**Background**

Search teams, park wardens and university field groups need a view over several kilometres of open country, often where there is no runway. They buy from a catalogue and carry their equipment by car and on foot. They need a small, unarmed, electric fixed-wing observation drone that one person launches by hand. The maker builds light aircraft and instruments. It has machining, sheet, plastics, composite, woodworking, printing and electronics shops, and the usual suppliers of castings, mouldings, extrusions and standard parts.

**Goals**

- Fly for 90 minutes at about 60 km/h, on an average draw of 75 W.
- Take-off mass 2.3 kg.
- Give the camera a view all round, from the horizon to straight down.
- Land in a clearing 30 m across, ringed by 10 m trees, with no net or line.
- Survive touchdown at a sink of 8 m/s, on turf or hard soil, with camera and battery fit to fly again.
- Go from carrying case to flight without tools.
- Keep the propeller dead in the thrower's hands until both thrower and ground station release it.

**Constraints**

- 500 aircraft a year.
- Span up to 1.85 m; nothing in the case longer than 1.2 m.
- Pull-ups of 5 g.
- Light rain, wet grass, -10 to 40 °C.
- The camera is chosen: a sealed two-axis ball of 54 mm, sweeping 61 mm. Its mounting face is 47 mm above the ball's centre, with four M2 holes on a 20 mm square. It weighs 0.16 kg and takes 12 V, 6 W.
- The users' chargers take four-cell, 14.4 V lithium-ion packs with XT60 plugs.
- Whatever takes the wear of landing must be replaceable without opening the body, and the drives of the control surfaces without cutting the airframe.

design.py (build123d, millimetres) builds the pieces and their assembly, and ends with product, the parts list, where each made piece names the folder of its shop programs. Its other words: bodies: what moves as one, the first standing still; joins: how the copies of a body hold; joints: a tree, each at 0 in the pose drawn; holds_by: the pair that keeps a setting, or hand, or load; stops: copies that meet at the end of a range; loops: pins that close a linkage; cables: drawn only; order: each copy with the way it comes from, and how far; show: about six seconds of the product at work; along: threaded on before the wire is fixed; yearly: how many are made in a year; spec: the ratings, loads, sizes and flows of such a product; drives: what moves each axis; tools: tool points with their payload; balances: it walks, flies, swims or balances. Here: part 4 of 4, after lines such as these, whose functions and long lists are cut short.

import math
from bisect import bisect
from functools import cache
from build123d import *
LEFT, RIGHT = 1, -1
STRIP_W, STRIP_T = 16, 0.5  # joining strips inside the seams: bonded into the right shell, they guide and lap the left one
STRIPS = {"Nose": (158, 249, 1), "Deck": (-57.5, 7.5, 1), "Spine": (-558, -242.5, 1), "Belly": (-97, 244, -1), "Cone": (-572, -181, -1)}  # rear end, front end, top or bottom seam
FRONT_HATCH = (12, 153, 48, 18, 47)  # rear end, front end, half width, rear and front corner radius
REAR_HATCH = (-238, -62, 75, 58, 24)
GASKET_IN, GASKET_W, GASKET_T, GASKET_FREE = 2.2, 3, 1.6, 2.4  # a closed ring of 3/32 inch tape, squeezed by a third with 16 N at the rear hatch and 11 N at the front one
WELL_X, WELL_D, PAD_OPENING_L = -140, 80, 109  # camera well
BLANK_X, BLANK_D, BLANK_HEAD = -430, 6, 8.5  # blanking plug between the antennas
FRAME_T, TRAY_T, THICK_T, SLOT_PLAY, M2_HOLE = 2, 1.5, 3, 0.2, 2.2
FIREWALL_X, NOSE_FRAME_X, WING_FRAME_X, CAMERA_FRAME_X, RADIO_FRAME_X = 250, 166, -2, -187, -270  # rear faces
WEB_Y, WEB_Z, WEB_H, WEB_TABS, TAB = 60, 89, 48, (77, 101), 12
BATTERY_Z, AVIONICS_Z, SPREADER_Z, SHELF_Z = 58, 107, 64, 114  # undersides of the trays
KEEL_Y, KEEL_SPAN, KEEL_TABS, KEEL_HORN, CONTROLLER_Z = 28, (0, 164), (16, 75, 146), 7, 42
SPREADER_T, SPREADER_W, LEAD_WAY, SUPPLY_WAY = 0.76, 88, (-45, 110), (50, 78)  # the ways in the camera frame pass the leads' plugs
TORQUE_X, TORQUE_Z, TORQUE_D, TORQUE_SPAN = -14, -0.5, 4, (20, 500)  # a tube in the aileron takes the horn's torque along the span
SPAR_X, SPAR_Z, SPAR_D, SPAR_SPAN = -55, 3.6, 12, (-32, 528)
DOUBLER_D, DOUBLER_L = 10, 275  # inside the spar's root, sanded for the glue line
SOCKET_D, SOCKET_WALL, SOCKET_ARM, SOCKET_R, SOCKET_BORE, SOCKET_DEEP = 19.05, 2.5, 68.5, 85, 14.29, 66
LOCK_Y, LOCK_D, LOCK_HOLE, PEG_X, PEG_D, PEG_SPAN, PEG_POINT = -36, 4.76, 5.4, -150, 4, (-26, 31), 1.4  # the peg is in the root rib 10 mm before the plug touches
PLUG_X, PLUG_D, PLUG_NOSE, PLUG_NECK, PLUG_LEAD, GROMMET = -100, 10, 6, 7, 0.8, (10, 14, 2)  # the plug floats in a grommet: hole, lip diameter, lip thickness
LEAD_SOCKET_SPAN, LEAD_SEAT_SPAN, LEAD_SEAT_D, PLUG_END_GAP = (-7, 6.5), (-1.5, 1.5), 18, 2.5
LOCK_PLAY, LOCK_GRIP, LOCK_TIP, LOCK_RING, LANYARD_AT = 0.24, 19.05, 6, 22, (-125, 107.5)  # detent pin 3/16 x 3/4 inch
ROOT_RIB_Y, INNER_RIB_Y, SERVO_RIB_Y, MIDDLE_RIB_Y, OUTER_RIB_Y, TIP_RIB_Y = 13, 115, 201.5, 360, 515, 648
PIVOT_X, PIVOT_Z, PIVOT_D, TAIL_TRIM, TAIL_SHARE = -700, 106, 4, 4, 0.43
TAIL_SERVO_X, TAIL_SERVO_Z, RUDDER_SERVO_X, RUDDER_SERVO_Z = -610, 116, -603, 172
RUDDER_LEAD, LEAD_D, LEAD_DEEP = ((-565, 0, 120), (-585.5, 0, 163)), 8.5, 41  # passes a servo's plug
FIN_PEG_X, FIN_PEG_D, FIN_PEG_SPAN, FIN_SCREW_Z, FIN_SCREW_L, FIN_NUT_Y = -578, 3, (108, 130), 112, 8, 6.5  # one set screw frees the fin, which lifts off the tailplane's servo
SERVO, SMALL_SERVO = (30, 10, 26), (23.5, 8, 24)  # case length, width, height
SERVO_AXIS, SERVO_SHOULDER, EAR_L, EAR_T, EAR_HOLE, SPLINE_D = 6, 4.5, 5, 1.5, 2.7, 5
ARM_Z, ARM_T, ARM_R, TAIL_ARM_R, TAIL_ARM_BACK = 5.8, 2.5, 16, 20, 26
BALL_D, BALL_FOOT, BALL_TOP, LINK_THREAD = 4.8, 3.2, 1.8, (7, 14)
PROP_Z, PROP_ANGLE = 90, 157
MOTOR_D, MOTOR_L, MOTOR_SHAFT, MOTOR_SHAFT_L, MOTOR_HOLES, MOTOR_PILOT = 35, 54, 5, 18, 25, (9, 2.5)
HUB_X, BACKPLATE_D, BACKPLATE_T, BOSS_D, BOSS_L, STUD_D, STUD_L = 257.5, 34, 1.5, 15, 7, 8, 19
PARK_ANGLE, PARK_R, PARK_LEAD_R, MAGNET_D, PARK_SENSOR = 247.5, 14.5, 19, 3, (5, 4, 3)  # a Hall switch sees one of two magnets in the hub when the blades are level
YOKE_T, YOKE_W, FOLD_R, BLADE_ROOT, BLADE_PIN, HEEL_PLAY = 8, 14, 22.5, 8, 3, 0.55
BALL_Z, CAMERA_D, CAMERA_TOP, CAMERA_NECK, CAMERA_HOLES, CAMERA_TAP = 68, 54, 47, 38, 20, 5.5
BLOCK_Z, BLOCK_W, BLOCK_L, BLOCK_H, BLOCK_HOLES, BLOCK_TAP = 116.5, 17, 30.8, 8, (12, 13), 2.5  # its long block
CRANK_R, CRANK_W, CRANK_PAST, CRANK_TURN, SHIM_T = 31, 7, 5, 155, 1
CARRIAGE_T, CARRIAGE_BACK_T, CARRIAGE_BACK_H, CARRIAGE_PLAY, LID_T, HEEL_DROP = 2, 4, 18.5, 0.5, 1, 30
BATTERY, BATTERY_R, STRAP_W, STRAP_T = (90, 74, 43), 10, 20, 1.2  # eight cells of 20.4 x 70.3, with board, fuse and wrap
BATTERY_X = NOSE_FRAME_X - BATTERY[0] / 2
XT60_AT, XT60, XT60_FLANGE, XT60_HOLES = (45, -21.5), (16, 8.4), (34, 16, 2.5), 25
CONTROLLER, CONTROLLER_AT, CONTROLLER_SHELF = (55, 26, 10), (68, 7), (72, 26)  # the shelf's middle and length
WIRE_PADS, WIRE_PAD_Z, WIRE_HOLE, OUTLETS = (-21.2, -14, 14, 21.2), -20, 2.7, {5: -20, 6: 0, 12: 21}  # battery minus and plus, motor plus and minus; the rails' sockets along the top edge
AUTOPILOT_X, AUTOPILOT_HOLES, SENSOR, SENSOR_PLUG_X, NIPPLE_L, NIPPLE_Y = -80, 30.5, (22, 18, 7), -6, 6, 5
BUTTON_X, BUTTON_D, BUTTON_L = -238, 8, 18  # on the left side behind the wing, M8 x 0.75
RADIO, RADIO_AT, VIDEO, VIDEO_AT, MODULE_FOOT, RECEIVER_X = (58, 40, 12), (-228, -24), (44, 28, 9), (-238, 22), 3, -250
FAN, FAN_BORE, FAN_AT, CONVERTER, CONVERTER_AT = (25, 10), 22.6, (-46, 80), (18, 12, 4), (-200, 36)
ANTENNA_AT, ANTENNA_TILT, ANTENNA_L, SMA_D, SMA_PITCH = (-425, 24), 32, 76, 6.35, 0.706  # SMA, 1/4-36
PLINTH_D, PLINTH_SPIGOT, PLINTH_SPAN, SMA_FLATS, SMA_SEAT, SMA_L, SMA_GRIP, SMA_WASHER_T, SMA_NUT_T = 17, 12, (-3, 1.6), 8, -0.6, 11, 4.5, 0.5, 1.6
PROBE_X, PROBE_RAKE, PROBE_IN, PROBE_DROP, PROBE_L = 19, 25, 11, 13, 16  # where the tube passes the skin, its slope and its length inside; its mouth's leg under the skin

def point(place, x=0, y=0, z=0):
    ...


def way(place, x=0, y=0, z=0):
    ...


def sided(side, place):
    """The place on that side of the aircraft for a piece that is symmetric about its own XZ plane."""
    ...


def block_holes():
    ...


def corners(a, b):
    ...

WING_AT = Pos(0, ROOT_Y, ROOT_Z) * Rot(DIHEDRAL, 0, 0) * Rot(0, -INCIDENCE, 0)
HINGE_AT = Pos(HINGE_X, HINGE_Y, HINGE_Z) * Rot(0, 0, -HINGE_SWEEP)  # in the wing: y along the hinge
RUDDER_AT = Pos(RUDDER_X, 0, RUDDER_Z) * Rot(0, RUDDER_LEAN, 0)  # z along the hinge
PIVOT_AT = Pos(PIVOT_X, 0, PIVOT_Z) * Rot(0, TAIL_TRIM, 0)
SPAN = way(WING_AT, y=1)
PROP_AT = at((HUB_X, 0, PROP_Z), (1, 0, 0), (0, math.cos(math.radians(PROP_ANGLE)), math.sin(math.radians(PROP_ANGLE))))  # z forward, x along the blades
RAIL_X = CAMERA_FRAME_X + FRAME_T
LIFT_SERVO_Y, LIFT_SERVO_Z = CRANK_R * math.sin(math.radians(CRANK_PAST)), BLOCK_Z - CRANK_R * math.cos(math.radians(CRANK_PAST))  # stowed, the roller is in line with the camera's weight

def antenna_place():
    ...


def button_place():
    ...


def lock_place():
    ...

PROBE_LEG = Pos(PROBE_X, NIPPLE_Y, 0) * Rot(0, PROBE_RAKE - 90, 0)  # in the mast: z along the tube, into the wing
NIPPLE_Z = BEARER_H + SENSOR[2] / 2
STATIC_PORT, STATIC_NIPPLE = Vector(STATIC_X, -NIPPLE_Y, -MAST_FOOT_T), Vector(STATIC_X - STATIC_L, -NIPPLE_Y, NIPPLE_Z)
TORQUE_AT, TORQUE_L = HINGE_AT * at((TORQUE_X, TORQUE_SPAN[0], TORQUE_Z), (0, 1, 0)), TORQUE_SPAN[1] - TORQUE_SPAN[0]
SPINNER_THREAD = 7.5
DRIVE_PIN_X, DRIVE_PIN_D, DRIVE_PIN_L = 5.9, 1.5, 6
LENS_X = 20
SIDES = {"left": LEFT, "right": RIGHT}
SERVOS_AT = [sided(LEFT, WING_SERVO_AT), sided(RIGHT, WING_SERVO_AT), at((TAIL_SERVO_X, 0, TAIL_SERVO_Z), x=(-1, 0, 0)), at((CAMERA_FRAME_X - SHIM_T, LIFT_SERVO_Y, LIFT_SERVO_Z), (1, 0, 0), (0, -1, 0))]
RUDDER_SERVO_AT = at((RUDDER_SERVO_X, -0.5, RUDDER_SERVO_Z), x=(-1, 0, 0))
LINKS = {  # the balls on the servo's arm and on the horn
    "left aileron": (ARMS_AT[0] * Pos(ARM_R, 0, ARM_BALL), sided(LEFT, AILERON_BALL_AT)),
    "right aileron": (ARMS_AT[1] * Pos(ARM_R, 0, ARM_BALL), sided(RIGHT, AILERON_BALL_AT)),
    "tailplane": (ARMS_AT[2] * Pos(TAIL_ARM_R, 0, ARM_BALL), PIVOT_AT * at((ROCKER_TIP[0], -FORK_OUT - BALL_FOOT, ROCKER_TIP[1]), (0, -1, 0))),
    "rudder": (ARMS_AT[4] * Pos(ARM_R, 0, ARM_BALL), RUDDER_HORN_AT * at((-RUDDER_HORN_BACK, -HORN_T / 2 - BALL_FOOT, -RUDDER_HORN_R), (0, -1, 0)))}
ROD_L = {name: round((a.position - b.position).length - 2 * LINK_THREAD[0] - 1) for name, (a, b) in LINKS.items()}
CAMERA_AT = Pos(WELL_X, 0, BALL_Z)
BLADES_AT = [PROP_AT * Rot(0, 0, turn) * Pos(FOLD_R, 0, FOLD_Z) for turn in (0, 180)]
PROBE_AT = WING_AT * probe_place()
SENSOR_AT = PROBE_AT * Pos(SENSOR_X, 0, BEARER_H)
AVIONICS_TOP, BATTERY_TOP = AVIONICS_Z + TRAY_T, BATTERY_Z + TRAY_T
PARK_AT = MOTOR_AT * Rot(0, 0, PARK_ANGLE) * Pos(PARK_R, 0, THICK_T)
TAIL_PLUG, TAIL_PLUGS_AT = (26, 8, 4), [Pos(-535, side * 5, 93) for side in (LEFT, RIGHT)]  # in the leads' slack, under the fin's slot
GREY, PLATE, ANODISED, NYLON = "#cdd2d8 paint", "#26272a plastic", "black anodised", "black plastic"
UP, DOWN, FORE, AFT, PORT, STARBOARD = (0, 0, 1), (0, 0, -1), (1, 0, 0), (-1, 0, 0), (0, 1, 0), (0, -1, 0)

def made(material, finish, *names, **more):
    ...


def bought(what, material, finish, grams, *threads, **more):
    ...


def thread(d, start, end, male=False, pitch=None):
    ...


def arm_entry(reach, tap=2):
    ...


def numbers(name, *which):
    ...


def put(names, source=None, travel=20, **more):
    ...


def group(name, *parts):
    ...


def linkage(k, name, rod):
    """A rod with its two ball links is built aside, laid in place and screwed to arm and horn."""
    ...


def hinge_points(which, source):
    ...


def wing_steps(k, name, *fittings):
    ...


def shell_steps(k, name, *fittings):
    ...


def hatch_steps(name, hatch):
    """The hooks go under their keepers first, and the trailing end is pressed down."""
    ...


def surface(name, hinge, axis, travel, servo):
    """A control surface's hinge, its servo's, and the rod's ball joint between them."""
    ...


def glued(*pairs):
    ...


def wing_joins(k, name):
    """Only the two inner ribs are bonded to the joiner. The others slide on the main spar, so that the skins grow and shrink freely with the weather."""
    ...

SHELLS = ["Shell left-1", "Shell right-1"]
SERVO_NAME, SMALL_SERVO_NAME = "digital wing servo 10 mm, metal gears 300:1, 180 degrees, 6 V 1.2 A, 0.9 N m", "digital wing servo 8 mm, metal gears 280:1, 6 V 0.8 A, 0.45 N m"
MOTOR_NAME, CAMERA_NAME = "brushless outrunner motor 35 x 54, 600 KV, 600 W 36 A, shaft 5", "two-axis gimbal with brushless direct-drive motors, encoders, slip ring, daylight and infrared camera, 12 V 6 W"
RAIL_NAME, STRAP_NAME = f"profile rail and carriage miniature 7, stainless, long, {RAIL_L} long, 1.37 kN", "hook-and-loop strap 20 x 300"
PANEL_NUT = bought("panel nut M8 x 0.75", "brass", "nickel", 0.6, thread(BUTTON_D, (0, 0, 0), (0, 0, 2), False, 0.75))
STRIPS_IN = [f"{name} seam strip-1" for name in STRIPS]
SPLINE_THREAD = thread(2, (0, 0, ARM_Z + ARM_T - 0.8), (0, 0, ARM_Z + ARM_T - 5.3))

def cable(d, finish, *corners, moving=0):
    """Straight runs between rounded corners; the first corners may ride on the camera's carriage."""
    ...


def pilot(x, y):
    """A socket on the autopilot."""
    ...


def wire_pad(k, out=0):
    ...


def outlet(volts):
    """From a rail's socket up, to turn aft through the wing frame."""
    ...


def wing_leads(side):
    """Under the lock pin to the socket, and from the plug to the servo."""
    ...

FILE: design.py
def airspeed_lines():
    """Two hoses to the sensor; its lead to the left wing's plug, with slack to lower the mast out of its bay; and the lead from that plug's socket to the autopilot."""
    total, static = (point(SENSOR_AT, SENSOR[0] / 2 + NIPPLE_L, side * NIPPLE_Y, SENSOR[2] / 2) for side in (LEFT, RIGHT))
    knee = point(PROBE_AT * PROBE_LEG, z=NIPPLE_Z / math.sin(math.radians(PROBE_RAKE)))
    back, socket = (point(WING_AT, PLUG_X + 2.4, y, SPAR_Z) for y in (LEAD_SOCKET_SPAN[0] - 13, LEAD_SOCKET_SPAN[0]))
    inboard = [(-122, 100), (-122, 85), (-75, 85), (-75, 62), (-122, 62), (-122, 40), (PLUG_X - 3, 40), (PLUG_X - 3, ROOT_RIB_Y + 7)]
    return [cable(HOSE, "white", point(PROBE_AT * PROBE_LEG, z=PROBE_IN), knee, total), cable(HOSE, "white", point(PROBE_AT, *STATIC_NIPPLE), static),
            cable(SIGNAL_LEAD, "white", point(SENSOR_AT, SENSOR_PLUG_X, -4, SENSOR[2] + 1.2), *(point(WING_AT, x, y, SPAR_Z - 1.6) for x, y in inboard)),
            cable(SIGNAL_LEAD, "white", socket, back, (-97, 47, 84), (-74, 31, 81), (-70, 31, 118.5), pilot(10, 18))]


def antenna_lead(side, y):
    place = sided(side, antenna_place())
    return cable(1.8, "brown", (RADIO_AT[0] - RADIO[0] / 2, y, 74), (-272, y, 76), (-385, side * 10, 88), point(place, z=-30), point(place, z=-9))


def lanyard(side):
    """From a lock pin's ring to its web."""
    x, z = LANYARD_AT
    return cable(1, "black", point(sided(side, lock_place()), z=LOCK_GRIP - SOCKET_D / 2 + LOCK_RING + 6.7), (x + 12, side * 50, z - 14), (x, side * 52, z), (x, side * (WEB_Y + TRAY_T), z))


def aft_lead(d, finish, y, z, aside, *onward):
    """From the autopilot's rear sockets round the camera's carriage, and through the camera frame."""
    return cable(d, finish, pilot(-18, y), (-107 - aside, y, 120), (-122 - aside, -40 + aside, z + 12), (CAMERA_FRAME_X + 16, LEAD_WAY[0] - 5 + aside, z), (CAMERA_FRAME_X - 6, LEAD_WAY[0] - 5 + aside, z), *onward)


def tail_plug(k, end):
    return point(TAIL_PLUGS_AT[k], end * TAIL_PLUG[0] / 2, 0, TAIL_PLUG[2] / 2)


POWER_LEAD, PHASE_LEAD, RAIL_LEAD, SERVO_LEAD, SERVO_CORE, SIGNAL_LEAD, HOSE = 3.6, 3.6, 3.4, 2.6, 1.2, 1.4, 4
PACK_X, PLUG_TOP, PLUG_FOOT = BATTERY_X - BATTERY[0] / 2, BATTERY_TOP + 18, BATTERY_TOP - 7
POLES, RISER_X = (XT60_AT[0] + 3.6, XT60_AT[0] - 3.6), 17
CONTROLLER_REAR, CONTROLLER_FRONT, CONTROLLER_MIDDLE = CONTROLLER_AT[0] - CONTROLLER[0] / 2, CONTROLLER_AT[0] + CONTROLLER[0] / 2, CONTROLLER_Z + TRAY_T + CONTROLLER[2] / 2
RADIO_TOP, VIDEO_TOP = (SPREADER_Z + SPREADER_T + size[2] + 2.5 for size in (RADIO, VIDEO))
CONVERTER_TOP = SPREADER_Z + SPREADER_T + CONVERTER[2]

# Rails, all from the power board. Pulling the battery plug cuts everything.
#   14.4 V, 40 A  battery with its fuse, XT60 plug, 2.5 mm2 leads, 0.5 milliohm shunt, motor controller
#   6 V, 3 A      two step-down converters, one for the wings' servos (2.4 A at stall) and one for the tail's (2 A); a lead of four 0.34 mm2 cores to the autopilot's servo rails
#   5 V, 2 A      step-down converter, six-wire lead with the current and voltage signals: autopilot, satellite receiver, airspeed sensor, safety button
#   12 V, 3 A     step-down converter, lead to the video encoder, and from there to radio, fan, camera and the lift's own 6 V converter (2 A in all)
# Drives and sensors
#   propeller motor, 31 A peak   motor controller (45 A, limited to 32 A), three phase leads of 2.5 mm2 with bullet plugs; throttle lead from the autopilot through the safety button. Without pulses it neither drives nor parks the motor
#   parking sensor               motor controller input: it brakes the motor, steps it on until the blades are level and holds it there
#   aileron servos               own driver and potentiometer; autopilot outputs 1 and 2, through the keyed plugs at the wing roots
#   tailplane and rudder servos  own driver and potentiometer; autopilot outputs 3 and 4, leads through the tail cone with locking plugs under the fin
#   camera lift servo            own driver and potentiometer; autopilot output 5, through the lift's converter
#   pan and tilt motors, encoders and cameras  drivers in the gimbal, behind its slip ring; one lead with a slack loop to the video encoder
#   fan                          runs with the radio; it draws the air that has passed motor and controller, and blows it over radio and encoder
#   airspeed sensor              hoses from the probe and the static port; a lead to the autopilot through the left wing's plug, whose poles 4 to 6 (5 V, clock, data) are empty on the right
#   satellite receiver and compass, radio  a lead each to the autopilot; coaxial leads to the two antennas
#   safety button                latches; one contact is an autopilot input, which cuts the pulses to motor controller and servos, and the other breaks the throttle lead itself
# A lead of several cores is drawn as one, and its small plugs and its ties to the frames are left out
CABLES = [
    cable(POWER_LEAD, "red", (PACK_X, -14, 86), (POLES[0], XT60_AT[1], 95), (POLES[0], XT60_AT[1], PLUG_TOP)),
    cable(POWER_LEAD, "black", (PACK_X, -28, 92), (POLES[1], XT60_AT[1], 104), (POLES[1], XT60_AT[1], PLUG_TOP)),
    *(cable(POWER_LEAD, colour, (x, XT60_AT[1], PLUG_FOOT), (x, XT60_AT[1], 41 - k), (RISER_X, WIRE_PADS[k], 41 - k), (RISER_X, WIRE_PADS[k], wire_pad(k).Z), wire_pad(k)) for k, colour, x in zip((1, 0), ("red", "black"), POLES)),
    *(cable(POWER_LEAD, colour, wire_pad(k), (RISER_X, WIRE_PADS[k], wire_pad(k).Z), (RISER_X, WIRE_PADS[k], CONTROLLER_MIDDLE), (CONTROLLER_REAR, WIRE_PADS[k] - 4, CONTROLLER_MIDDLE)) for k, colour in ((2, "red"), (3, "black"))),
    *(cable(PHASE_LEAD, colour, (CONTROLLER_FRONT, CONTROLLER_AT[1] + 2 * y, CONTROLLER_MIDDLE), (NOSE_FRAME_X - 8, y, 51.5), (186, y, 51.6), (226, y, 63.2), (243.5, y, 69.3), (FIREWALL_X - 1.5, y, PROP_Z - MOTOR_D / 2 + 0.2))
      for y, colour in ((-3.7, "yellow"), (0, "blue"), (3.7, "red"))),
    cable(SIGNAL_LEAD, "grey", point(PARK_AT, PARK_SENSOR[0] / 2 + 0.2), point(PARK_AT, PARK_LEAD_R - PARK_R + 0.4, 0, -6), (240.5, -7, 68.8), (189, -7, 52.4), (NOSE_FRAME_X - 8, -7, 51.5), (CONTROLLER_FRONT, -4, CONTROLLER_MIDDLE)),
    cable(SIGNAL_LEAD, "white", (CONTROLLER_REAR, 0, CONTROLLER_MIDDLE), (-17, 4, CONTROLLER_MIDDLE), (-120, 55, 66), (-168, 55, 82), (-168, 73, 82), (-200, 73, 82), point(button_place(), 0, 2, -BUTTON_L - 8), point(button_place(), 0, 2, -BUTTON_L)),
    cable(SERVO_LEAD, "black", *outlet(5), (-30, -16, 124), (-50, -8.5, 119), pilot(18, -8.5)),
    cable(RAIL_LEAD, "red", *outlet(6), (-30, -9, 125), (-50, -4.5, 119), pilot(18, -4.5)),
    cable(SERVO_LEAD, "yellow", *outlet(12), (-17, 13, 126), (-17, 13, SUPPLY_WAY[1]), (-100, *SUPPLY_WAY), (-200, *SUPPLY_WAY), (-227, 46, 92), (-227, 29, 92), (-227, 29, VIDEO_TOP)),
    *airspeed_lines(),
    cable(SIGNAL_LEAD, "white", point(button_place(), z=-BUTTON_L), point(button_place(), z=-BUTTON_L - 8), (-200, 73, 86), (-168, 73, 86), (-168, 52, 86), (-122, 48, 82), (-88, 30, 90), (-88, 30, 118.5), pilot(-8, 18)),
    *wing_leads(LEFT), *wing_leads(RIGHT), lanyard(LEFT), lanyard(RIGHT),
    aft_lead(SERVO_LEAD, "orange", -9, 107.5, 0, (-269, -30, 98), (-408, -5, 98), tail_plug(1, 1)),
    aft_lead(SERVO_LEAD, "orange", -5.5, 107.5, 3, (-269, -26, 98), (-408, 0, 100), tail_plug(0, 1)),
    cable(SERVO_LEAD, "orange", tail_plug(1, -1), (-566, -1, 97), (TAIL_SERVO_X - SERVO_AXIS + SERVO[0], 0, 97)),
    cable(SERVO_LEAD, "orange", tail_plug(0, -1), (-558, 3, 96), *RUDDER_LEAD),
    aft_lead(SIGNAL_LEAD, "white", -2, 107.5, 6, (-206, -34, 98), (-206, -34, RADIO_TOP)),
    aft_lead(SIGNAL_LEAD, "white", 1, 111.5, 6, (-204, -32, 116), (-222, -10, 120), (RECEIVER_X + 16, -10, 120)),
    aft_lead(SIGNAL_LEAD, "orange", 4, 111.5, 8.5, (-197, -20, 110), (-195, 38, 100), (-195, 38, CONVERTER_TOP)),
    cable(SERVO_LEAD, "grey", (-227, 15, VIDEO_TOP), (-227, 15, 96), (-206, -17, 96), (-206, -17, RADIO_TOP)),
    cable(SIGNAL_LEAD, "red", (-204, -20, RADIO_TOP), (-204, -20, 88), (-193, -24, 88), (-193, FAN_AT[0] + FAN[0] / 2, 88)),
    cable(SERVO_LEAD, "yellow", (VIDEO_AT[0] + VIDEO[0] / 2, 34, CONVERTER_TOP - 2), (CONVERTER_AT[0] - CONVERTER[0] / 2, 34, CONVERTER_TOP - 2)),
    cable(SERVO_LEAD, "orange", (-205, 38, CONVERTER_TOP), (-205, 38, LIFT_SERVO_Z), (-205, LIFT_SERVO_Y - SERVO_AXIS + SERVO[0], LIFT_SERVO_Z)),
    cable(2.2, "grey", point(CAMERA_AT, z=CAMERA_TOP + 3), (WELL_X, 0, 127.5), (WELL_X, 22, 127.5), (-160, 22, 127.5), (-160, -35, 127.5), (-178, -37, 108.5), (-196, -37, 107), (-215, -12, 102), (-254, 22, 96), (-254, 22, VIDEO_TOP), moving=2),
    antenna_lead(LEFT, -8), antenna_lead(RIGHT, -28)]

product = {
    "name": "Fixed-wing observation drone",
    "yearly": 500,
    "balances": True,
    "pieces": {
        **made("ABS", GREY, "Shell left", "Shell right", "Front hatch", "Rear hatch", "Upper skin left", "Lower skin left", "Upper skin right", "Lower skin right", "Servo cover", "Wing servo cover", "Tail clamp"),
        **made("ABS", NYLON, "Well liner"),
        **made("foam", "#cdd2d8 plastic", "Aileron left", "Aileron right", "Tailplane", "Fin", "Rudder", "Nose strip left", "Nose strip right"),
        **made("foam", "#ece8de foam", "Rear cushion", "Belly pad", "Front cushion"),
        **made("rubber EPDM", "black rubber", "Grip left", "Grip right"),
        **made("PA12", NYLON, "Front sill", "Rear sill", "Probe mast", "Tail bracket", "Spinner", "Front hooks", "Front catches", "Rear hooks", "Rear catches", "Lead guard",
               "Antenna plinth left", "Antenna plinth right", "Lead socket seat", "Root collar", "Lift cradle", "Carriage"),
        **made("phenolic laminate", PLATE, "Firewall", "Wing frame", "Camera frame", "Web", "Root rib", "Servo rib", "Outer rib", "Tip rib"),
        **made("plywood", "plywood", "Nose frame", "Radio frame", "Cushion frame", "Cone frame", "Battery tray", "Controller shelf", "Avionics tray", "Receiver shelf", "Keel", "Inner rib", "Middle rib", "Rear spar"),
        **made("aluminium 5052-H32", "aluminium", "Camera plate"),
        **made("aluminium 5052-H32", ANODISED, "Aileron horn", "Rudder horn", "Heat spreader"),
        **made("aluminium 6061-T6", "aluminium", "Wing socket"),
        **made("aluminium 7075-T6", ANODISED, "Joiner"),
        **made("aluminium 6061-T6", ANODISED, "Rocker", "Hub", "Yoke"),
        **made("stainless steel 303", "stainless steel", "Tail pin"),
        **made("brass C360", "brass", "Crank roller"),
        **made("aluminium 5052-H32", "aluminium", "Airspeed probe"),
        **made("FR4", "green", "Power board"),
        **made("PA12", NYLON, "Streamer seat"),
        **{f"{name} seam strip": bought(f"ABS strip {STRIP_W} x {STRIP_T}, {front - rear:g} long", "ABS", "#cdd2d8 plastic", round((front - rear) * STRIP_W * STRIP_T * 0.00105, 1)) for name, (rear, front, _) in STRIPS.items()},
        "Blanking plug": bought(f"domed hole plug {BLANK_D}", "PA6", "#cdd2d8 plastic", 0.2),
        "Front gasket": bought(f"soft foam sealing tape {GASKET_W} x {GASKET_FREE}, 10 kPa, self-adhesive", "foam", "black rubber", 0.3),
        "Rear gasket": bought(f"soft foam sealing tape {GASKET_W} x {GASKET_FREE}, 10 kPa, self-adhesive, long", "foam", "black rubber", 0.4),
        "Antenna socket": bought("SMA bulkhead socket with coaxial lead", "brass", "gold", 3, thread(SMA_D, (0, 0, SMA_SEAT + SMA_L), (0, 0, SMA_SEAT), True, SMA_PITCH)),
        "Antenna washer": bought("toothed lock washer 1/4 inch for SMA", "brass", "gold", 0.15),
        "Antenna nut": bought("panel nut 1/4-36 for SMA", "brass", "gold", 0.3, thread(SMA_D, (0, 0, 0), (0, 0, SMA_NUT_T), False, SMA_PITCH)),
        "Antenna": bought("stub antenna 76 mm, SMA", "TPU", "black rubber", 8, thread(SMA_D, (0, 0, SMA_SEAT + SMA_L - SMA_GRIP), (0, 0, SMA_SEAT + SMA_L), False, SMA_PITCH)),
        "Incidence peg": bought(f"pultruded carbon rod {PEG_D} x {PEG_SPAN[1] - PEG_SPAN[0]}", "carbon fibre", PLATE, 1.1),
        "Wing lock pin": bought("ball detent pin 3/16 inch, grip 3/4 inch, with pull ring and lanyard", "stainless steel 304", "stainless steel", 6),
        "Wing lead socket": bought("keyed 6-pole round panel socket M8 x 0.75, 2 A", "PA6", NYLON, 1.5, thread(BUTTON_D, (0, 0, LEAD_SOCKET_SPAN[0]), (0, 0, LEAD_SEAT_SPAN[1]), True, 0.75)),
        "Lead socket nut": PANEL_NUT,
        "Wing lead plug": bought("keyed 6-pole round plug 10 mm, 2 A", "PA6", NYLON, 1.5),
        "Plug grommet": bought(f"grommet {PLUG_NECK} x {GROMMET[0]} for {FRAME_T} mm plate, soft", "rubber EPDM", "black rubber", 0.6),
        "Wing spar": bought("roll-wrapped carbon tube 12 x 10 x 560", "carbon fibre", PLATE, 30),
        "Spar doubler": bought(f"pultruded carbon tube 10 x 8 x {DOUBLER_L}", "carbon fibre", PLATE, 11.6),
        "Tip spar": bought("pultruded carbon tube 6 x 4 x 310", "carbon fibre", PLATE, 7.5),
        "Torque tube": bought(f"braided carbon tube {TORQUE_D} x 3 x {TORQUE_L}, fibres at 45 degrees", "carbon fibre", PLATE, 4.1),
        "Tailplane spacer": bought("aluminium round spacer M3 x 6, plain, outside 6", "aluminium", "aluminium", 0.33),
        "Shim": bought("nylon spacer 2.2 x 4 x 1", "PA6", "white plastic", 0.01),
        "Tailplane spar": bought("pultruded carbon rod 3 x 330", "carbon fibre", PLATE, 3.6),
        "Fin spar": bought("pultruded carbon rod 4 x 164", "carbon fibre", PLATE, 3.2),
        "Fin peg": bought(f"pultruded carbon rod {FIN_PEG_D} x {FIN_PEG_SPAN[1] - FIN_PEG_SPAN[0]}", "carbon fibre", PLATE, 0.25),
        "Fin set screw": bought(f"set screw M3 x {FIN_SCREW_L} with nylon tip", "stainless steel 304", "stainless steel", 0.3, thread(3, (0, 0, 0), (0, 0, -FIN_SCREW_L), True)),
        "Tail lead plug": bought("3-pole servo plug and socket with locking clip, 3 A", "PA6", NYLON, 0.8),
        "Hinge fork": bought("pinned hinge point 2.5 x 20", "PA6", "white plastic", 0.1),
        "Hinge tongue": bought("pinned hinge point 2.5 x 20", "PA6", "white plastic", 0.1),
        "Tail bush": bought("flanged plain bush 4 x 5.5 x 4, flange 9.5, plastic", "acetal", "dark grey plastic", 0.1),
        "Drive pin": {"bought": f"ISO2338 {DRIVE_PIN_D}x{DRIVE_PIN_L}"},
        "Tail pin clip": {"bought": "DIN6799 3.2"},
        "Servo case": bought(SERVO_NAME, "aluminium", ANODISED, 17),
        "Servo output": bought(SERVO_NAME, "steel", "steel", 1.5, SPLINE_THREAD),
        "Rudder servo case": bought(SMALL_SERVO_NAME, "aluminium", ANODISED, 8),
        "Rudder servo output": bought(SMALL_SERVO_NAME, "steel", "steel", 1, SPLINE_THREAD),
        "Servo arm": arm_entry(ARM_R), "Tail servo arm": arm_entry(TAIL_ARM_R), "Lift crank": arm_entry(CRANK_R, 3),
        "Link ball": bought("ball link M2, ball 4.8", "brass", "nickel", 0.3),

        "Link socket": bought("ball link M2, ball 4.8", "PA6", NYLON, 0.2, thread(2, (LINK_THREAD[1], 0, 0), (LINK_THREAD[0] - 1, 0, 0))),  # the nylon grips the rod and locks the set length
        **{f"{piece} rod": {"bought": f"ROD M2x{ROD_L[name]}", "finish": "blackened steel"} for piece, name in (("Aileron", "left aileron"), ("Tailplane", "tailplane"), ("Rudder", "rudder"))},
        "Motor stator": bought(MOTOR_NAME, "aluminium, steel and copper", ANODISED, 106, *(thread(3, (x, y, 0), (x, y, -6)) for r in [MOTOR_HOLES / 2] for x, y in ((r, 0), (0, r), (-r, 0), (0, -r)))),
        "Motor rotor": bought(MOTOR_NAME, "steel", "steel", 75),
        "Collet": bought("propeller collet clamp for a 5 mm shaft, M8, tapped M3", "aluminium", "aluminium", 3.2,
                         thread(STUD_D, (0, 0, BOSS_L + STUD_L), (0, 0, BOSS_L + YOKE_T - 2), True), thread(3, (0, 0, BOSS_L + STUD_L), (0, 0, BOSS_L + STUD_L - SPINNER_THREAD))),
        "Hub nut": bought("self-locking propeller nut M8, aluminium", "aluminium", "aluminium", 2.3, thread(STUD_D, (0, 0, 0), (0, 0, 9.2))),
        "Park magnet": {"bought": f"MAGNET {MAGNET_D}x{BACKPLATE_T}"},
        "Park sensor": bought("potted Hall switch 5 V 0.02 W, with lead", "epoxy", NYLON, 0.3),
        "Blade bolt": {"bought": "ISO4762 M3x20", "finish": "zinc steel"},
        "Blade": bought("folding propeller blade 13 x 6.5, root 8, pin 3", "PA6-CF30", NYLON, 9),
        "Lift rail": bought(RAIL_NAME, "stainless steel 420", "stainless steel", 19.5),
        "Lift block": bought(RAIL_NAME, "stainless steel 420", "stainless steel", 15, *(thread(2, (z, y, BLOCK_H), (z, y, BLOCK_H - BLOCK_TAP)) for y, z in block_holes())),
        "Damper": bought("silicone vibration damper 8 x 6, push-in, soft", "silicone", "blue rubber", 0.4),
        "Camera damper": bought("silicone vibration damper 8 x 6, push-in, hard, for 2 mm plate", "silicone", "black rubber", 0.4),
        "Camera base": bought(CAMERA_NAME, "aluminium", ANODISED, 40, *(thread(2, (x, y, CAMERA_TOP), (x, y, CAMERA_TOP - CAMERA_TAP)) for x, y in corners(CAMERA_HOLES, CAMERA_HOLES))),
        "Camera yoke": bought(CAMERA_NAME, "aluminium", "dark grey paint", 35),
        "Camera ball": bought(CAMERA_NAME, "aluminium", "dark grey paint", 78),
        "Daylight window": bought(CAMERA_NAME, "glass", "clear", 1),
        "Infrared window": bought(CAMERA_NAME, "germanium", "#6a5a8c plastic", 1),
        "Battery": bought("lithium-ion pack 4S2P 20700, 14.4 V 122 Wh, 40 A peak, with 50 A fuse, protection board and thermistor", "lithium-ion cells", "blue plastic", 530),
        "Battery strap": bought(STRAP_NAME, "fabric", "black fabric", 3.5),
        "Strap end": bought(STRAP_NAME, "fabric", "black fabric", 1.5),
        "Battery socket": bought("XT60 panel socket with flange, 60 A", "PA6", "yellow plastic", 5),
        "Battery plug": bought("XT60 plug, 60 A", "PA6", "yellow plastic", 4),
        "Motor controller": bought("brushless speed controller 45 A, 4 cells, with current limit, brake and propeller parking", "FR4 and aluminium", "red plastic", 38),
        "Board spacer": bought("nylon spacer 2.7 x 5 x 4", "PA6", "white plastic", 0.1),
        "Autopilot": bought("autopilot with gyros, accelerometers and barometer, 5 V 2 W, holes 30.5", "FR4 and ABS", "dark grey plastic", 16),
        "Airspeed sensor": bought("differential pressure sensor 5 V 0.02 W", "FR4 and ABS", NYLON, 4),
        "Safety button": bought("latching safety push button with two contacts and lamp, M8 x 0.75, 5 V", "brass", "red plastic", 4, thread(BUTTON_D, (0, 0, -BUTTON_L), (0, 0, 0), True, 0.75)),
        "Safety button nut": PANEL_NUT,
        "Satellite receiver": bought("satellite receiver with compass and patch antenna, 5 V 0.3 W", "ceramic and ABS", "white plastic", 14),
        "Radio": bought("data and video radio, two antenna ports, 12 V 5 W", "aluminium", "aluminium", 36),
        "Video encoder": bought("video encoder board 12 V 2 W", "FR4 and aluminium", "green plastic", 14),
        "Lift converter": bought("in-line servo regulator, 12 V to 6 V, 2 A", "FR4", "red plastic", 2),
        "Fan": bought("fan 25 x 25 x 10, 12 V 0.6 W", "PBT", NYLON, 6.5),
        **{name: {"bought": size} for size, names in {
            "ISO7045 M2x4": ("Arm screw",), "ISO4762 M2x6": ("Servo screw", "Rail screw", "Carriage screw", "Camera screw", "Module screw"), "ISO4762 M2x8": ("Ball screw",),
            "ISO4032 M2": ("Servo nut", "Rail nut", "Module nut"), "ISO4762 M2.5x8": ("Socket screw",), "ISO4762 M2.5x10": ("Board screw",), "ISO4032 M2.5": ("Board nut", "Socket nut"),
            "ISO4762 M3x8": ("Spinner screw",), "ISO4762 M3x10": ("Roller screw",), "ISO7380 M3x6": ("Motor screw",), "ISO7380 M3x12": ("Tailplane screw",), "TAPPING 2.2x6.5": ("Tail servo screw",),
            "ISO4032 M3": ("Fin nut",), "ISO10511 M3": ("Blade nut",)}.items() for name in names}},
    "bodies": {
        "frame": SHELLS,
        "propeller": ["Motor rotor-1", "Collet-1", "Hub-1", *numbers("Park magnet", 1, 2), "Drive pin-1", "Yoke-1", "Hub nut-1", "Spinner-1", "Spinner screw-1", *numbers("Blade bolt", 1, 2), *numbers("Blade nut", 1, 2)],
        "right blade": ["Blade-1"], "left blade": ["Blade-2"],
        "left aileron": ["Aileron left-1", "Torque tube-1", "Aileron horn-1", *numbers("Hinge tongue", 1, 2, 3, 4), "Link ball-2", "Ball screw-2"],
        "right aileron": ["Aileron right-1", "Torque tube-2", "Aileron horn-2", *numbers("Hinge tongue", 5, 6, 7, 8), "Link ball-4", "Ball screw-4"],
        "tailplane": ["Tailplane-1", "Tailplane spar-1", "Tail clamp-1", *numbers("Tailplane spacer", 1, 2), *numbers("Tailplane screw", 1, 2), "Rocker-1", "Tail pin-1", "Tail pin clip-1", "Link ball-6", "Ball screw-6"],
        "rudder": ["Rudder-1", "Rudder horn-1", *numbers("Hinge tongue", 9, 10, 11), "Link ball-8", "Ball screw-8"],
        "left aileron servo": ["Servo output-1", "Servo arm-1", "Arm screw-1", "Link ball-1", "Ball screw-1"],
        "right aileron servo": ["Servo output-2", "Servo arm-2", "Arm screw-2", "Link ball-3", "Ball screw-3"],
        "tailplane servo": ["Servo output-3", "Tail servo arm-1", "Arm screw-3", "Link ball-5", "Ball screw-5"],
        "rudder servo": ["Rudder servo output-1", "Servo arm-3", "Arm screw-5", "Link ball-7", "Ball screw-7"],
        **{f"{name} rod": [rod, *numbers("Link socket", 2 * k + 1, 2 * k + 2)] for k, (name, rod) in enumerate(zip(LINKS, ("Aileron rod-1", "Aileron rod-2", "Tailplane rod-1", "Rudder rod-1")))},
        "lift crank": ["Servo output-4", "Lift crank-1", "Arm screw-4", "Crank roller-1", "Roller screw-1"],
        "carriage": ["Lift block-1", "Carriage-1", *numbers("Carriage screw", 1, 2, 3, 4), *numbers("Camera damper", 1, 2, 3, 4), "Camera plate-1", *numbers("Camera screw", 1, 2, 3, 4), "Camera base-1"],
        "camera yoke": ["Camera yoke-1"],
        "camera ball": ["Camera ball-1", "Daylight window-1", "Infrared window-1"]},
    "joins": [
        # Epoxy. The nuts are bonded, so that each unit unscrews from one side; steel screws in metal threads are set with threadlocker
        *glued(SHELLS, (SHELLS, [*STRIPS_IN, "Lead guard-1", "Well liner-1", "Firewall-1", "Nose frame-1", "Wing frame-1", "Camera frame-1", "Radio frame-1", "Cushion frame-1", "Cone frame-1",
                                 "Tail bracket-1", "Front sill-1", "Rear sill-1", "Streamer seat-1"]),
               ("Battery tray-1", ["Wing frame-1", "Nose frame-1", *numbers("Socket nut", 1, 2)]), ("Wing frame-1", ["Avionics tray-1", *numbers("Board nut", 1, 2, 3, 4)]),
               (["Receiver shelf-1", "Heat spreader-1"], ["Camera frame-1", "Radio frame-1"]), ("Probe mast-1", "Airspeed probe-1"), ("Hub-1", ["Drive pin-1", *numbers("Park magnet", 1, 2)]), ("Firewall-1", "Park sensor-1"), ("Tail bracket-1", "Fin nut-1"),
               ("Camera frame-1", ["Lift cradle-1", "Well liner-1", *numbers("Rail nut", 1, 2, 3, 4), *numbers("Servo nut", 5, 6)]), ("Well liner-1", "Avionics tray-1"), ("Heat spreader-1", numbers("Module nut", 1, 2, 3, 4)),
               *((f"{name} hatch-1", [f"{name} hooks-1", f"{name} catches-1"]) for name in ("Front", "Rear")),
               ("Tailplane-1", numbers("Tailplane spacer", 1, 2)), ("Fin-1", ["Fin peg-1", *numbers("Hinge fork", 9, 10, 11)]), ("Rudder-1", ["Rudder horn-1", *numbers("Hinge tongue", 9, 10, 11)])),
        *wing_joins(1, "left"), *wing_joins(2, "right"),
        # Double-sided tape, which peels off for a change
        *glued((SHELLS, ["Rear cushion-1", "Belly pad-1", "Front cushion-1"]), ("Controller shelf-1", "Motor controller-1"), ("Probe mast-1", ["Airspeed sensor-1", "Lower skin left-1"]), ("Receiver shelf-1", "Satellite receiver-1"),
               ("Battery tray-1", "Battery strap-1"), ("Heat spreader-1", "Lift converter-1"), ("Camera frame-1", "Fan-1"),
               ("Front sill-1", "Front gasket-1"), ("Rear sill-1", "Rear gasket-1"), ("Fin-1", "Servo cover-1"), ("Lower skin left-1", "Wing servo cover-1"), ("Lower skin right-1", "Wing servo cover-2")),
        # Silicone; the button is also held by its nut
        *glued(("Fin-1", "Rudder servo case-1"), ("Shell left-1", "Safety button-1")),
        ["Fin-1", "Fin spar-1", "overmould"], ["Tailplane-1", "Tailplane spar-1", "overmould"],
        ["Front catches-1", "Front sill-1", "snap"], ["Rear catches-1", "Rear sill-1", "snap"],  # the hatches lift off by hand and have no joint of their own
        *(["Blanking plug-1", sheet, "snap"] for sheet in (*SHELLS, "Spine seam strip-1")), ["Collet-1", "Motor rotor-1", "clamp"],
        *([bush, "Tail bracket-1", "press"] for bush in numbers("Tail bush", 1, 2)),  # sold oversize and drawn as fitted; the rocker's fork keeps their flanges in
        ["Battery plug-1", "Battery socket-1", "press"],  # it grips by its split pins, which are not drawn, and is pulled by hand
        ["Tail pin clip-1", "Tail pin-1", "snap"],
        *([damper, plate, "snap"] for name, plates in (("Camera damper", ("Carriage-1", "Camera plate-1")), ("Damper", ("Avionics tray-1", "Autopilot-1"))) for damper in numbers(name, 1, 2, 3, 4) for plate in plates),
        ["Battery strap-1", "Battery-1", "tie"]],  # closed by hook and loop
    "joints": [
        {"name": "propeller", "type": "hinge", "on": "frame", "moves": "propeller", "at": PROP_AT.position, "axis": FORE},
        # Spun, the blades fly open; braked, the wind folds them until they lie on the nose
        *({"name": f"{name} blade", "type": "hinge", "on": "propeller", "moves": f"{name} blade", "at": place.position, "axis": way(place, y=1), "range": [-8.5, 72], "holds_by": "load"} for name, place in zip(("right", "left"), BLADES_AT)),
        *(joint for k, (name, side) in enumerate(SIDES.items()) for hinge in [sided(side, WING_AT * HINGE_AT)] for joint in surface(f"{name} aileron", hinge.position, way(hinge, y=1), [-12, 20], SERVOS_AT[k])),
        *surface("tailplane", PIVOT_AT.position, PORT, [-15 - TAIL_TRIM, 60 - TAIL_TRIM], SERVOS_AT[2]),
        *surface("rudder", RUDDER_AT.position, way(RUDDER_AT, z=1), [-25, 25], RUDDER_SERVO_AT),
        {"name": "camera lift", "type": "slide", "on": "frame", "moves": "carriage", "at": (RAIL_X, 0, BLOCK_Z), "axis": DOWN},
        {"name": "lift crank", "type": "hinge", "on": "frame", "moves": "lift crank", "at": SERVOS_AT[3].position, "axis": AFT, "range": [0, CRANK_TURN]},  # it lowers the camera by 58 mm
        {"name": "camera pan", "type": "hinge", "on": "carriage", "moves": "camera yoke", "at": CAMERA_AT.position, "axis": UP},
        {"name": "camera tilt", "type": "hinge", "on": "camera yoke", "moves": "camera ball", "at": CAMERA_AT.position, "axis": PORT, "range": [-20, 90]}],
    "stops": [{"joint": "lift crank", "at": 0, "between": ["Crank roller-1", "Lift cradle-1"]},
              {"joint": "right blade", "at": -8.5, "between": ["Blade-1", "Yoke-1"]}, {"joint": "left blade", "at": -8.5, "between": ["Blade-2", "Yoke-1"]}],
    "loops": [*({"type": "ball", "between": [f"{name} rod", name], "at": horn_ball.position, "axis": way(horn_ball, z=1)} for name, (_, horn_ball) in LINKS.items()),
              {"type": "slot", "between": ["carriage", "lift crank"], "at": (RAIL_X + BLOCK_H + CARRIAGE_BACK_T / 2, 0, BLOCK_Z), "axis": FORE, "along": PORT}],
    "drives": [
        # On a full pack about 8,200 rpm, 23 N of thrust and 31 A; the controller brakes the motor electrically
        {"joint": "propeller", "by": ["Motor stator-1", "Motor rotor-1"], "rated": 0.35, "peak": 0.49, "speed": 49200, "brake": False},
        *({"joint": f"{name} aileron", "by": [f"Servo case-{k}", f"Servo output-{k}"], "rated": 0.35, "peak": 0.9, "speed": 400} for k, name in enumerate(SIDES, 1)),
        {"joint": "tailplane", "by": ["Servo case-3", "Servo output-3"], "rated": 0.35, "peak": 0.9, "speed": 400},
        {"joint": "rudder", "by": ["Rudder servo case-1", "Rudder servo output-1"], "rated": 0.15, "peak": 0.45, "speed": 500},
        {"joint": "lift crank", "by": ["Servo case-4", "Servo output-4"], "rated": 0.35, "peak": 0.9, "speed": 400},
        {"joint": "camera pan", "by": ["Camera base-1", "Camera yoke-1"], "rated": 0.02, "peak": 0.05, "speed": 120},
        {"joint": "camera tilt", "by": ["Camera yoke-1", "Camera ball-1"], "rated": 0.02, "peak": 0.05, "speed": 120}],
    "tools": [{"on": "Camera ball-1", "at": point(CAMERA_AT, LENS_X), "payload_kg": 0}],  # the camera is the only payload
    "cables": CABLES,
    "order": [
        put("Web-1"), put("Avionics tray-1", STARBOARD), put("Wing socket-1", SPAN * -1, 40), put("Web-2", way(sided(RIGHT, WING_AT), y=-1), 40),
        group("power", put("Wing frame-1"), put(numbers("Board nut", 1, 2, 3, 4), AFT), put(numbers("Board spacer", 1, 2, 3, 4), FORE), put("Power board-1", FORE), put(numbers("Board screw", 1, 2, 3, 4), FORE)),
        put("@power", FORE), put(numbers("Damper", 1, 2, 3, 4), UP), put("Autopilot-1", UP),
        group("lift", put("Camera frame-1"), put(numbers("Rail nut", 1, 2, 3, 4), AFT), put(numbers("Servo nut", 5, 6), FORE), put("Lift rail-1", FORE), put(numbers("Rail screw", 1, 2, 3, 4), FORE), put("Lift block-1", UP, 40),
              put(numbers("Shim", 1, 2), AFT), put(["Servo case-4", "Servo output-4"], AFT), put(numbers("Servo screw", 5, 6), AFT), put("Fan-1", AFT), put("Lift crank-1", FORE), put("Arm screw-4", FORE), put("Lift cradle-1", FORE),
              put("Carriage-1", FORE), put(numbers("Carriage screw", 1, 2, 3, 4), path=[(6.5, 0, 0), (0, 0, 30)]), put("Crank roller-1", FORE), put("Roller screw-1", FORE), put(numbers("Camera damper", 1, 2, 3, 4), UP), put("Camera plate-1", UP)),
        put("@lift", AFT, 90), put("Well liner-1", DOWN, 90),
        group("radio", put("Heat spreader-1"), put(numbers("Module nut", 1, 2, 3, 4), DOWN), put(["Radio-1", "Video encoder-1", "Lift converter-1"], UP), put(numbers("Module screw", 1, 2, 3, 4), UP)), put("@radio", AFT),
        put("Receiver shelf-1", AFT), put("Satellite receiver-1", UP), put("Radio frame-1", AFT),
        group("battery tray", put("Battery tray-1"), put(numbers("Socket nut", 1, 2), DOWN), put("Battery socket-1", UP), put(numbers("Socket screw", 1, 2), UP), put("Battery strap-1", in_place="threaded"),
              group("keels", put("Controller shelf-1"), put("Keel-1", PORT), put("Keel-2", STARBOARD)), put("@keels", DOWN)),
        put("@battery tray", FORE), put("Nose frame-1", FORE), put("Motor controller-1", UP, 30), put("Rear sill-1", UP, 40),
        *shell_steps(2, "right", put([*STRIPS_IN, "Lead guard-1"], PORT)),
        group("tail bracket", put("Tail bracket-1"), put("Tail bush-1", PORT), put("Tail bush-2", STARBOARD), put("Fin nut-1", AFT), put(["Servo case-3", "Servo output-3"], UP, 40), put(numbers("Tail servo screw", 1, 2), UP)),
        put("@tail bracket", PORT, 40), put(["Cushion frame-1", "Cone frame-1", *numbers("Tail lead plug", 1, 2)], PORT, 80), put("Front sill-1", PORT, 120),
        group("motor", put("Firewall-1"), put(["Motor stator-1", "Motor rotor-1"], AFT, 30), put(numbers("Motor screw", 1, 2, 3, 4), FORE), put("Park sensor-1", FORE)), put("@motor", PORT, 60),
        *shell_steps(1, "left", put("Safety button-1", way(button_place(), z=1)), put("Safety button nut-1", way(button_place(), z=-1))),
        put("Streamer seat-1", UP), put("Blanking plug-1", UP), put(["Front gasket-1", "Rear gasket-1"], UP, 40),
        put("Collet-1", FORE), group("hub", put("Hub-1"), put([*numbers("Park magnet", 1, 2), "Drive pin-1"], FORE)), put("@hub", FORE, 40),
        group("blades", put("Yoke-1"), *(step for k, place in enumerate(BLADES_AT, 1) for step in (put(f"Blade-{k}", way(place, x=1)), put(f"Blade bolt-{k}", way(place, y=1), 25), put(f"Blade nut-{k}", way(place, y=-1))))),
        put("@blades", FORE, 30), put("Hub nut-1", FORE), put("Spinner-1", FORE, 40), put("Spinner screw-1", FORE),
        put("Tail servo arm-1", UP), put("Arm screw-3", UP),
        group("fin", put("Fin spar-1"), put("Fin-1", in_place="poured"), put("Fin peg-1", DOWN), group("rudder servo", put(["Rudder servo case-1", "Rudder servo output-1"]), put("Servo arm-3", UP), put("Arm screw-5", UP)), put("@rudder servo", STARBOARD), put("Servo cover-1", STARBOARD),
              group("rudder", put("Rudder-1"), put("Rudder horn-1", STARBOARD), *hinge_points((9, 10, 11), way(RUDDER_AT, x=1))), put("@rudder", way(RUDDER_AT, x=-1), 70)),
        put("@fin", UP, 40), put("Fin set screw-1", PORT), put("Rocker-1", AFT, 30), put("Tail pin-1", STARBOARD, 30), put("Tail pin clip-1", DOWN),
        group("tailplane", put("Tailplane spar-1"), put("Tailplane-1", in_place="poured"), put(numbers("Tailplane spacer", 1, 2), way(PIVOT_AT, z=1))),
        put("@tailplane", path=[(0, 0, 32), (-60, 0, 0)]), put("Tail clamp-1", way(PIVOT_AT, z=1)), put(numbers("Tailplane screw", 1, 2), way(PIVOT_AT, z=1)),
        *linkage(3, "tailplane", "Tailplane rod-1"), *linkage(4, "rudder", "Rudder rod-1"),
        put(["Camera base-1", "Camera yoke-1", "Camera ball-1", "Daylight window-1", "Infrared window-1"], DOWN, 90), put(numbers("Camera screw", 1, 2, 3, 4), UP),
        put("Belly pad-1", DOWN, 60), put(["Rear cushion-1", "Front cushion-1"], DOWN, 60), put("Grip left-1", PORT), put("Grip right-1", STARBOARD),
        *(step for k, side in enumerate((LEFT, RIGHT), 1) for step in (put(f"Antenna-{k}", way(sided(side, antenna_place()), z=1)), put(f"Incidence peg-{k}", way(sided(side, WING_AT), y=side), 50))),
        # Probe, sensor and hoses are fitted to the mast and tried for leaks on the bench; the lead is plugged in before the mast is taped on
        *wing_steps(1, "left", group("probe", put("Probe mast-1"), put("Airspeed probe-1", way(PROBE_AT * PROBE_LEG, z=-1), 30), put("Airspeed sensor-1", way(PROBE_AT, z=1))), put("@probe", way(PROBE_AT, z=-1), 30)),
        *wing_steps(2, "right"),
        put("Battery-1", path=[(0, 0, 7.5), (-20, 0, 0), (-20, 0, 5), (0, 0, 100)]), put("Strap end-1", UP), put("Battery plug-1", UP, 80),
        *hatch_steps("Front", FRONT_HATCH), *hatch_steps("Rear", REAR_HATCH)],
    "show": [
        {"move": {"propeller": 720, "left aileron": 20, "right aileron": -12, "rudder": 25, "tailplane": -15}, "seconds": 1.2, "steady": True},
        {"move": {"propeller": 1440, "left aileron": -12, "right aileron": 20, "rudder": -25, "tailplane": 10, "lift crank": CRANK_TURN}, "seconds": 1.2, "steady": True},
        {"move": {"propeller": 2160, "left aileron": 0, "right aileron": 0, "rudder": 0, "tailplane": 0, "camera pan": 360, "camera tilt": 70}, "seconds": 1.4, "steady": True},
        {"move": {"propeller": 2520 + 180 - PROP_ANGLE, "camera tilt": 0, "lift crank": 0}, "seconds": 1},
        {"move": {"left blade": 70, "right blade": 70, "tailplane": 60 - TAIL_TRIM}, "seconds": 1.2}],
    # Each wing lifts 63 N in a pull-up of 5 g. At a sink of 8 m/s the cushions stop battery and camera at about 100 g on turf and 150 g on hard ground; the wings spring, and bend their roots with 80 N m
    "spec": {"grams": 2300, "size": [1070, 1650, 325], "volts": 14.4, "watts": 75, "run_hours": 1.5,
             "loads": [{"on": f"Wing spar-{k}", "newtons": newtons, "way": along, "at": point(sided(side, WING_AT), SPAR_X, side * 320, SPAR_Z)} for k, side in ((1, LEFT), (2, RIGHT)) for newtons, along in ((63, UP), (250, DOWN))]
             + [{"on": "Battery-1", "newtons": 780, "way": DOWN, "at": (BATTERY_X, 0, BATTERY_TOP + BATTERY[2])}, {"on": "Camera base-1", "newtons": 235, "way": DOWN, "at": point(CAMERA_AT, z=CAMERA_TOP + 3)}]},
}
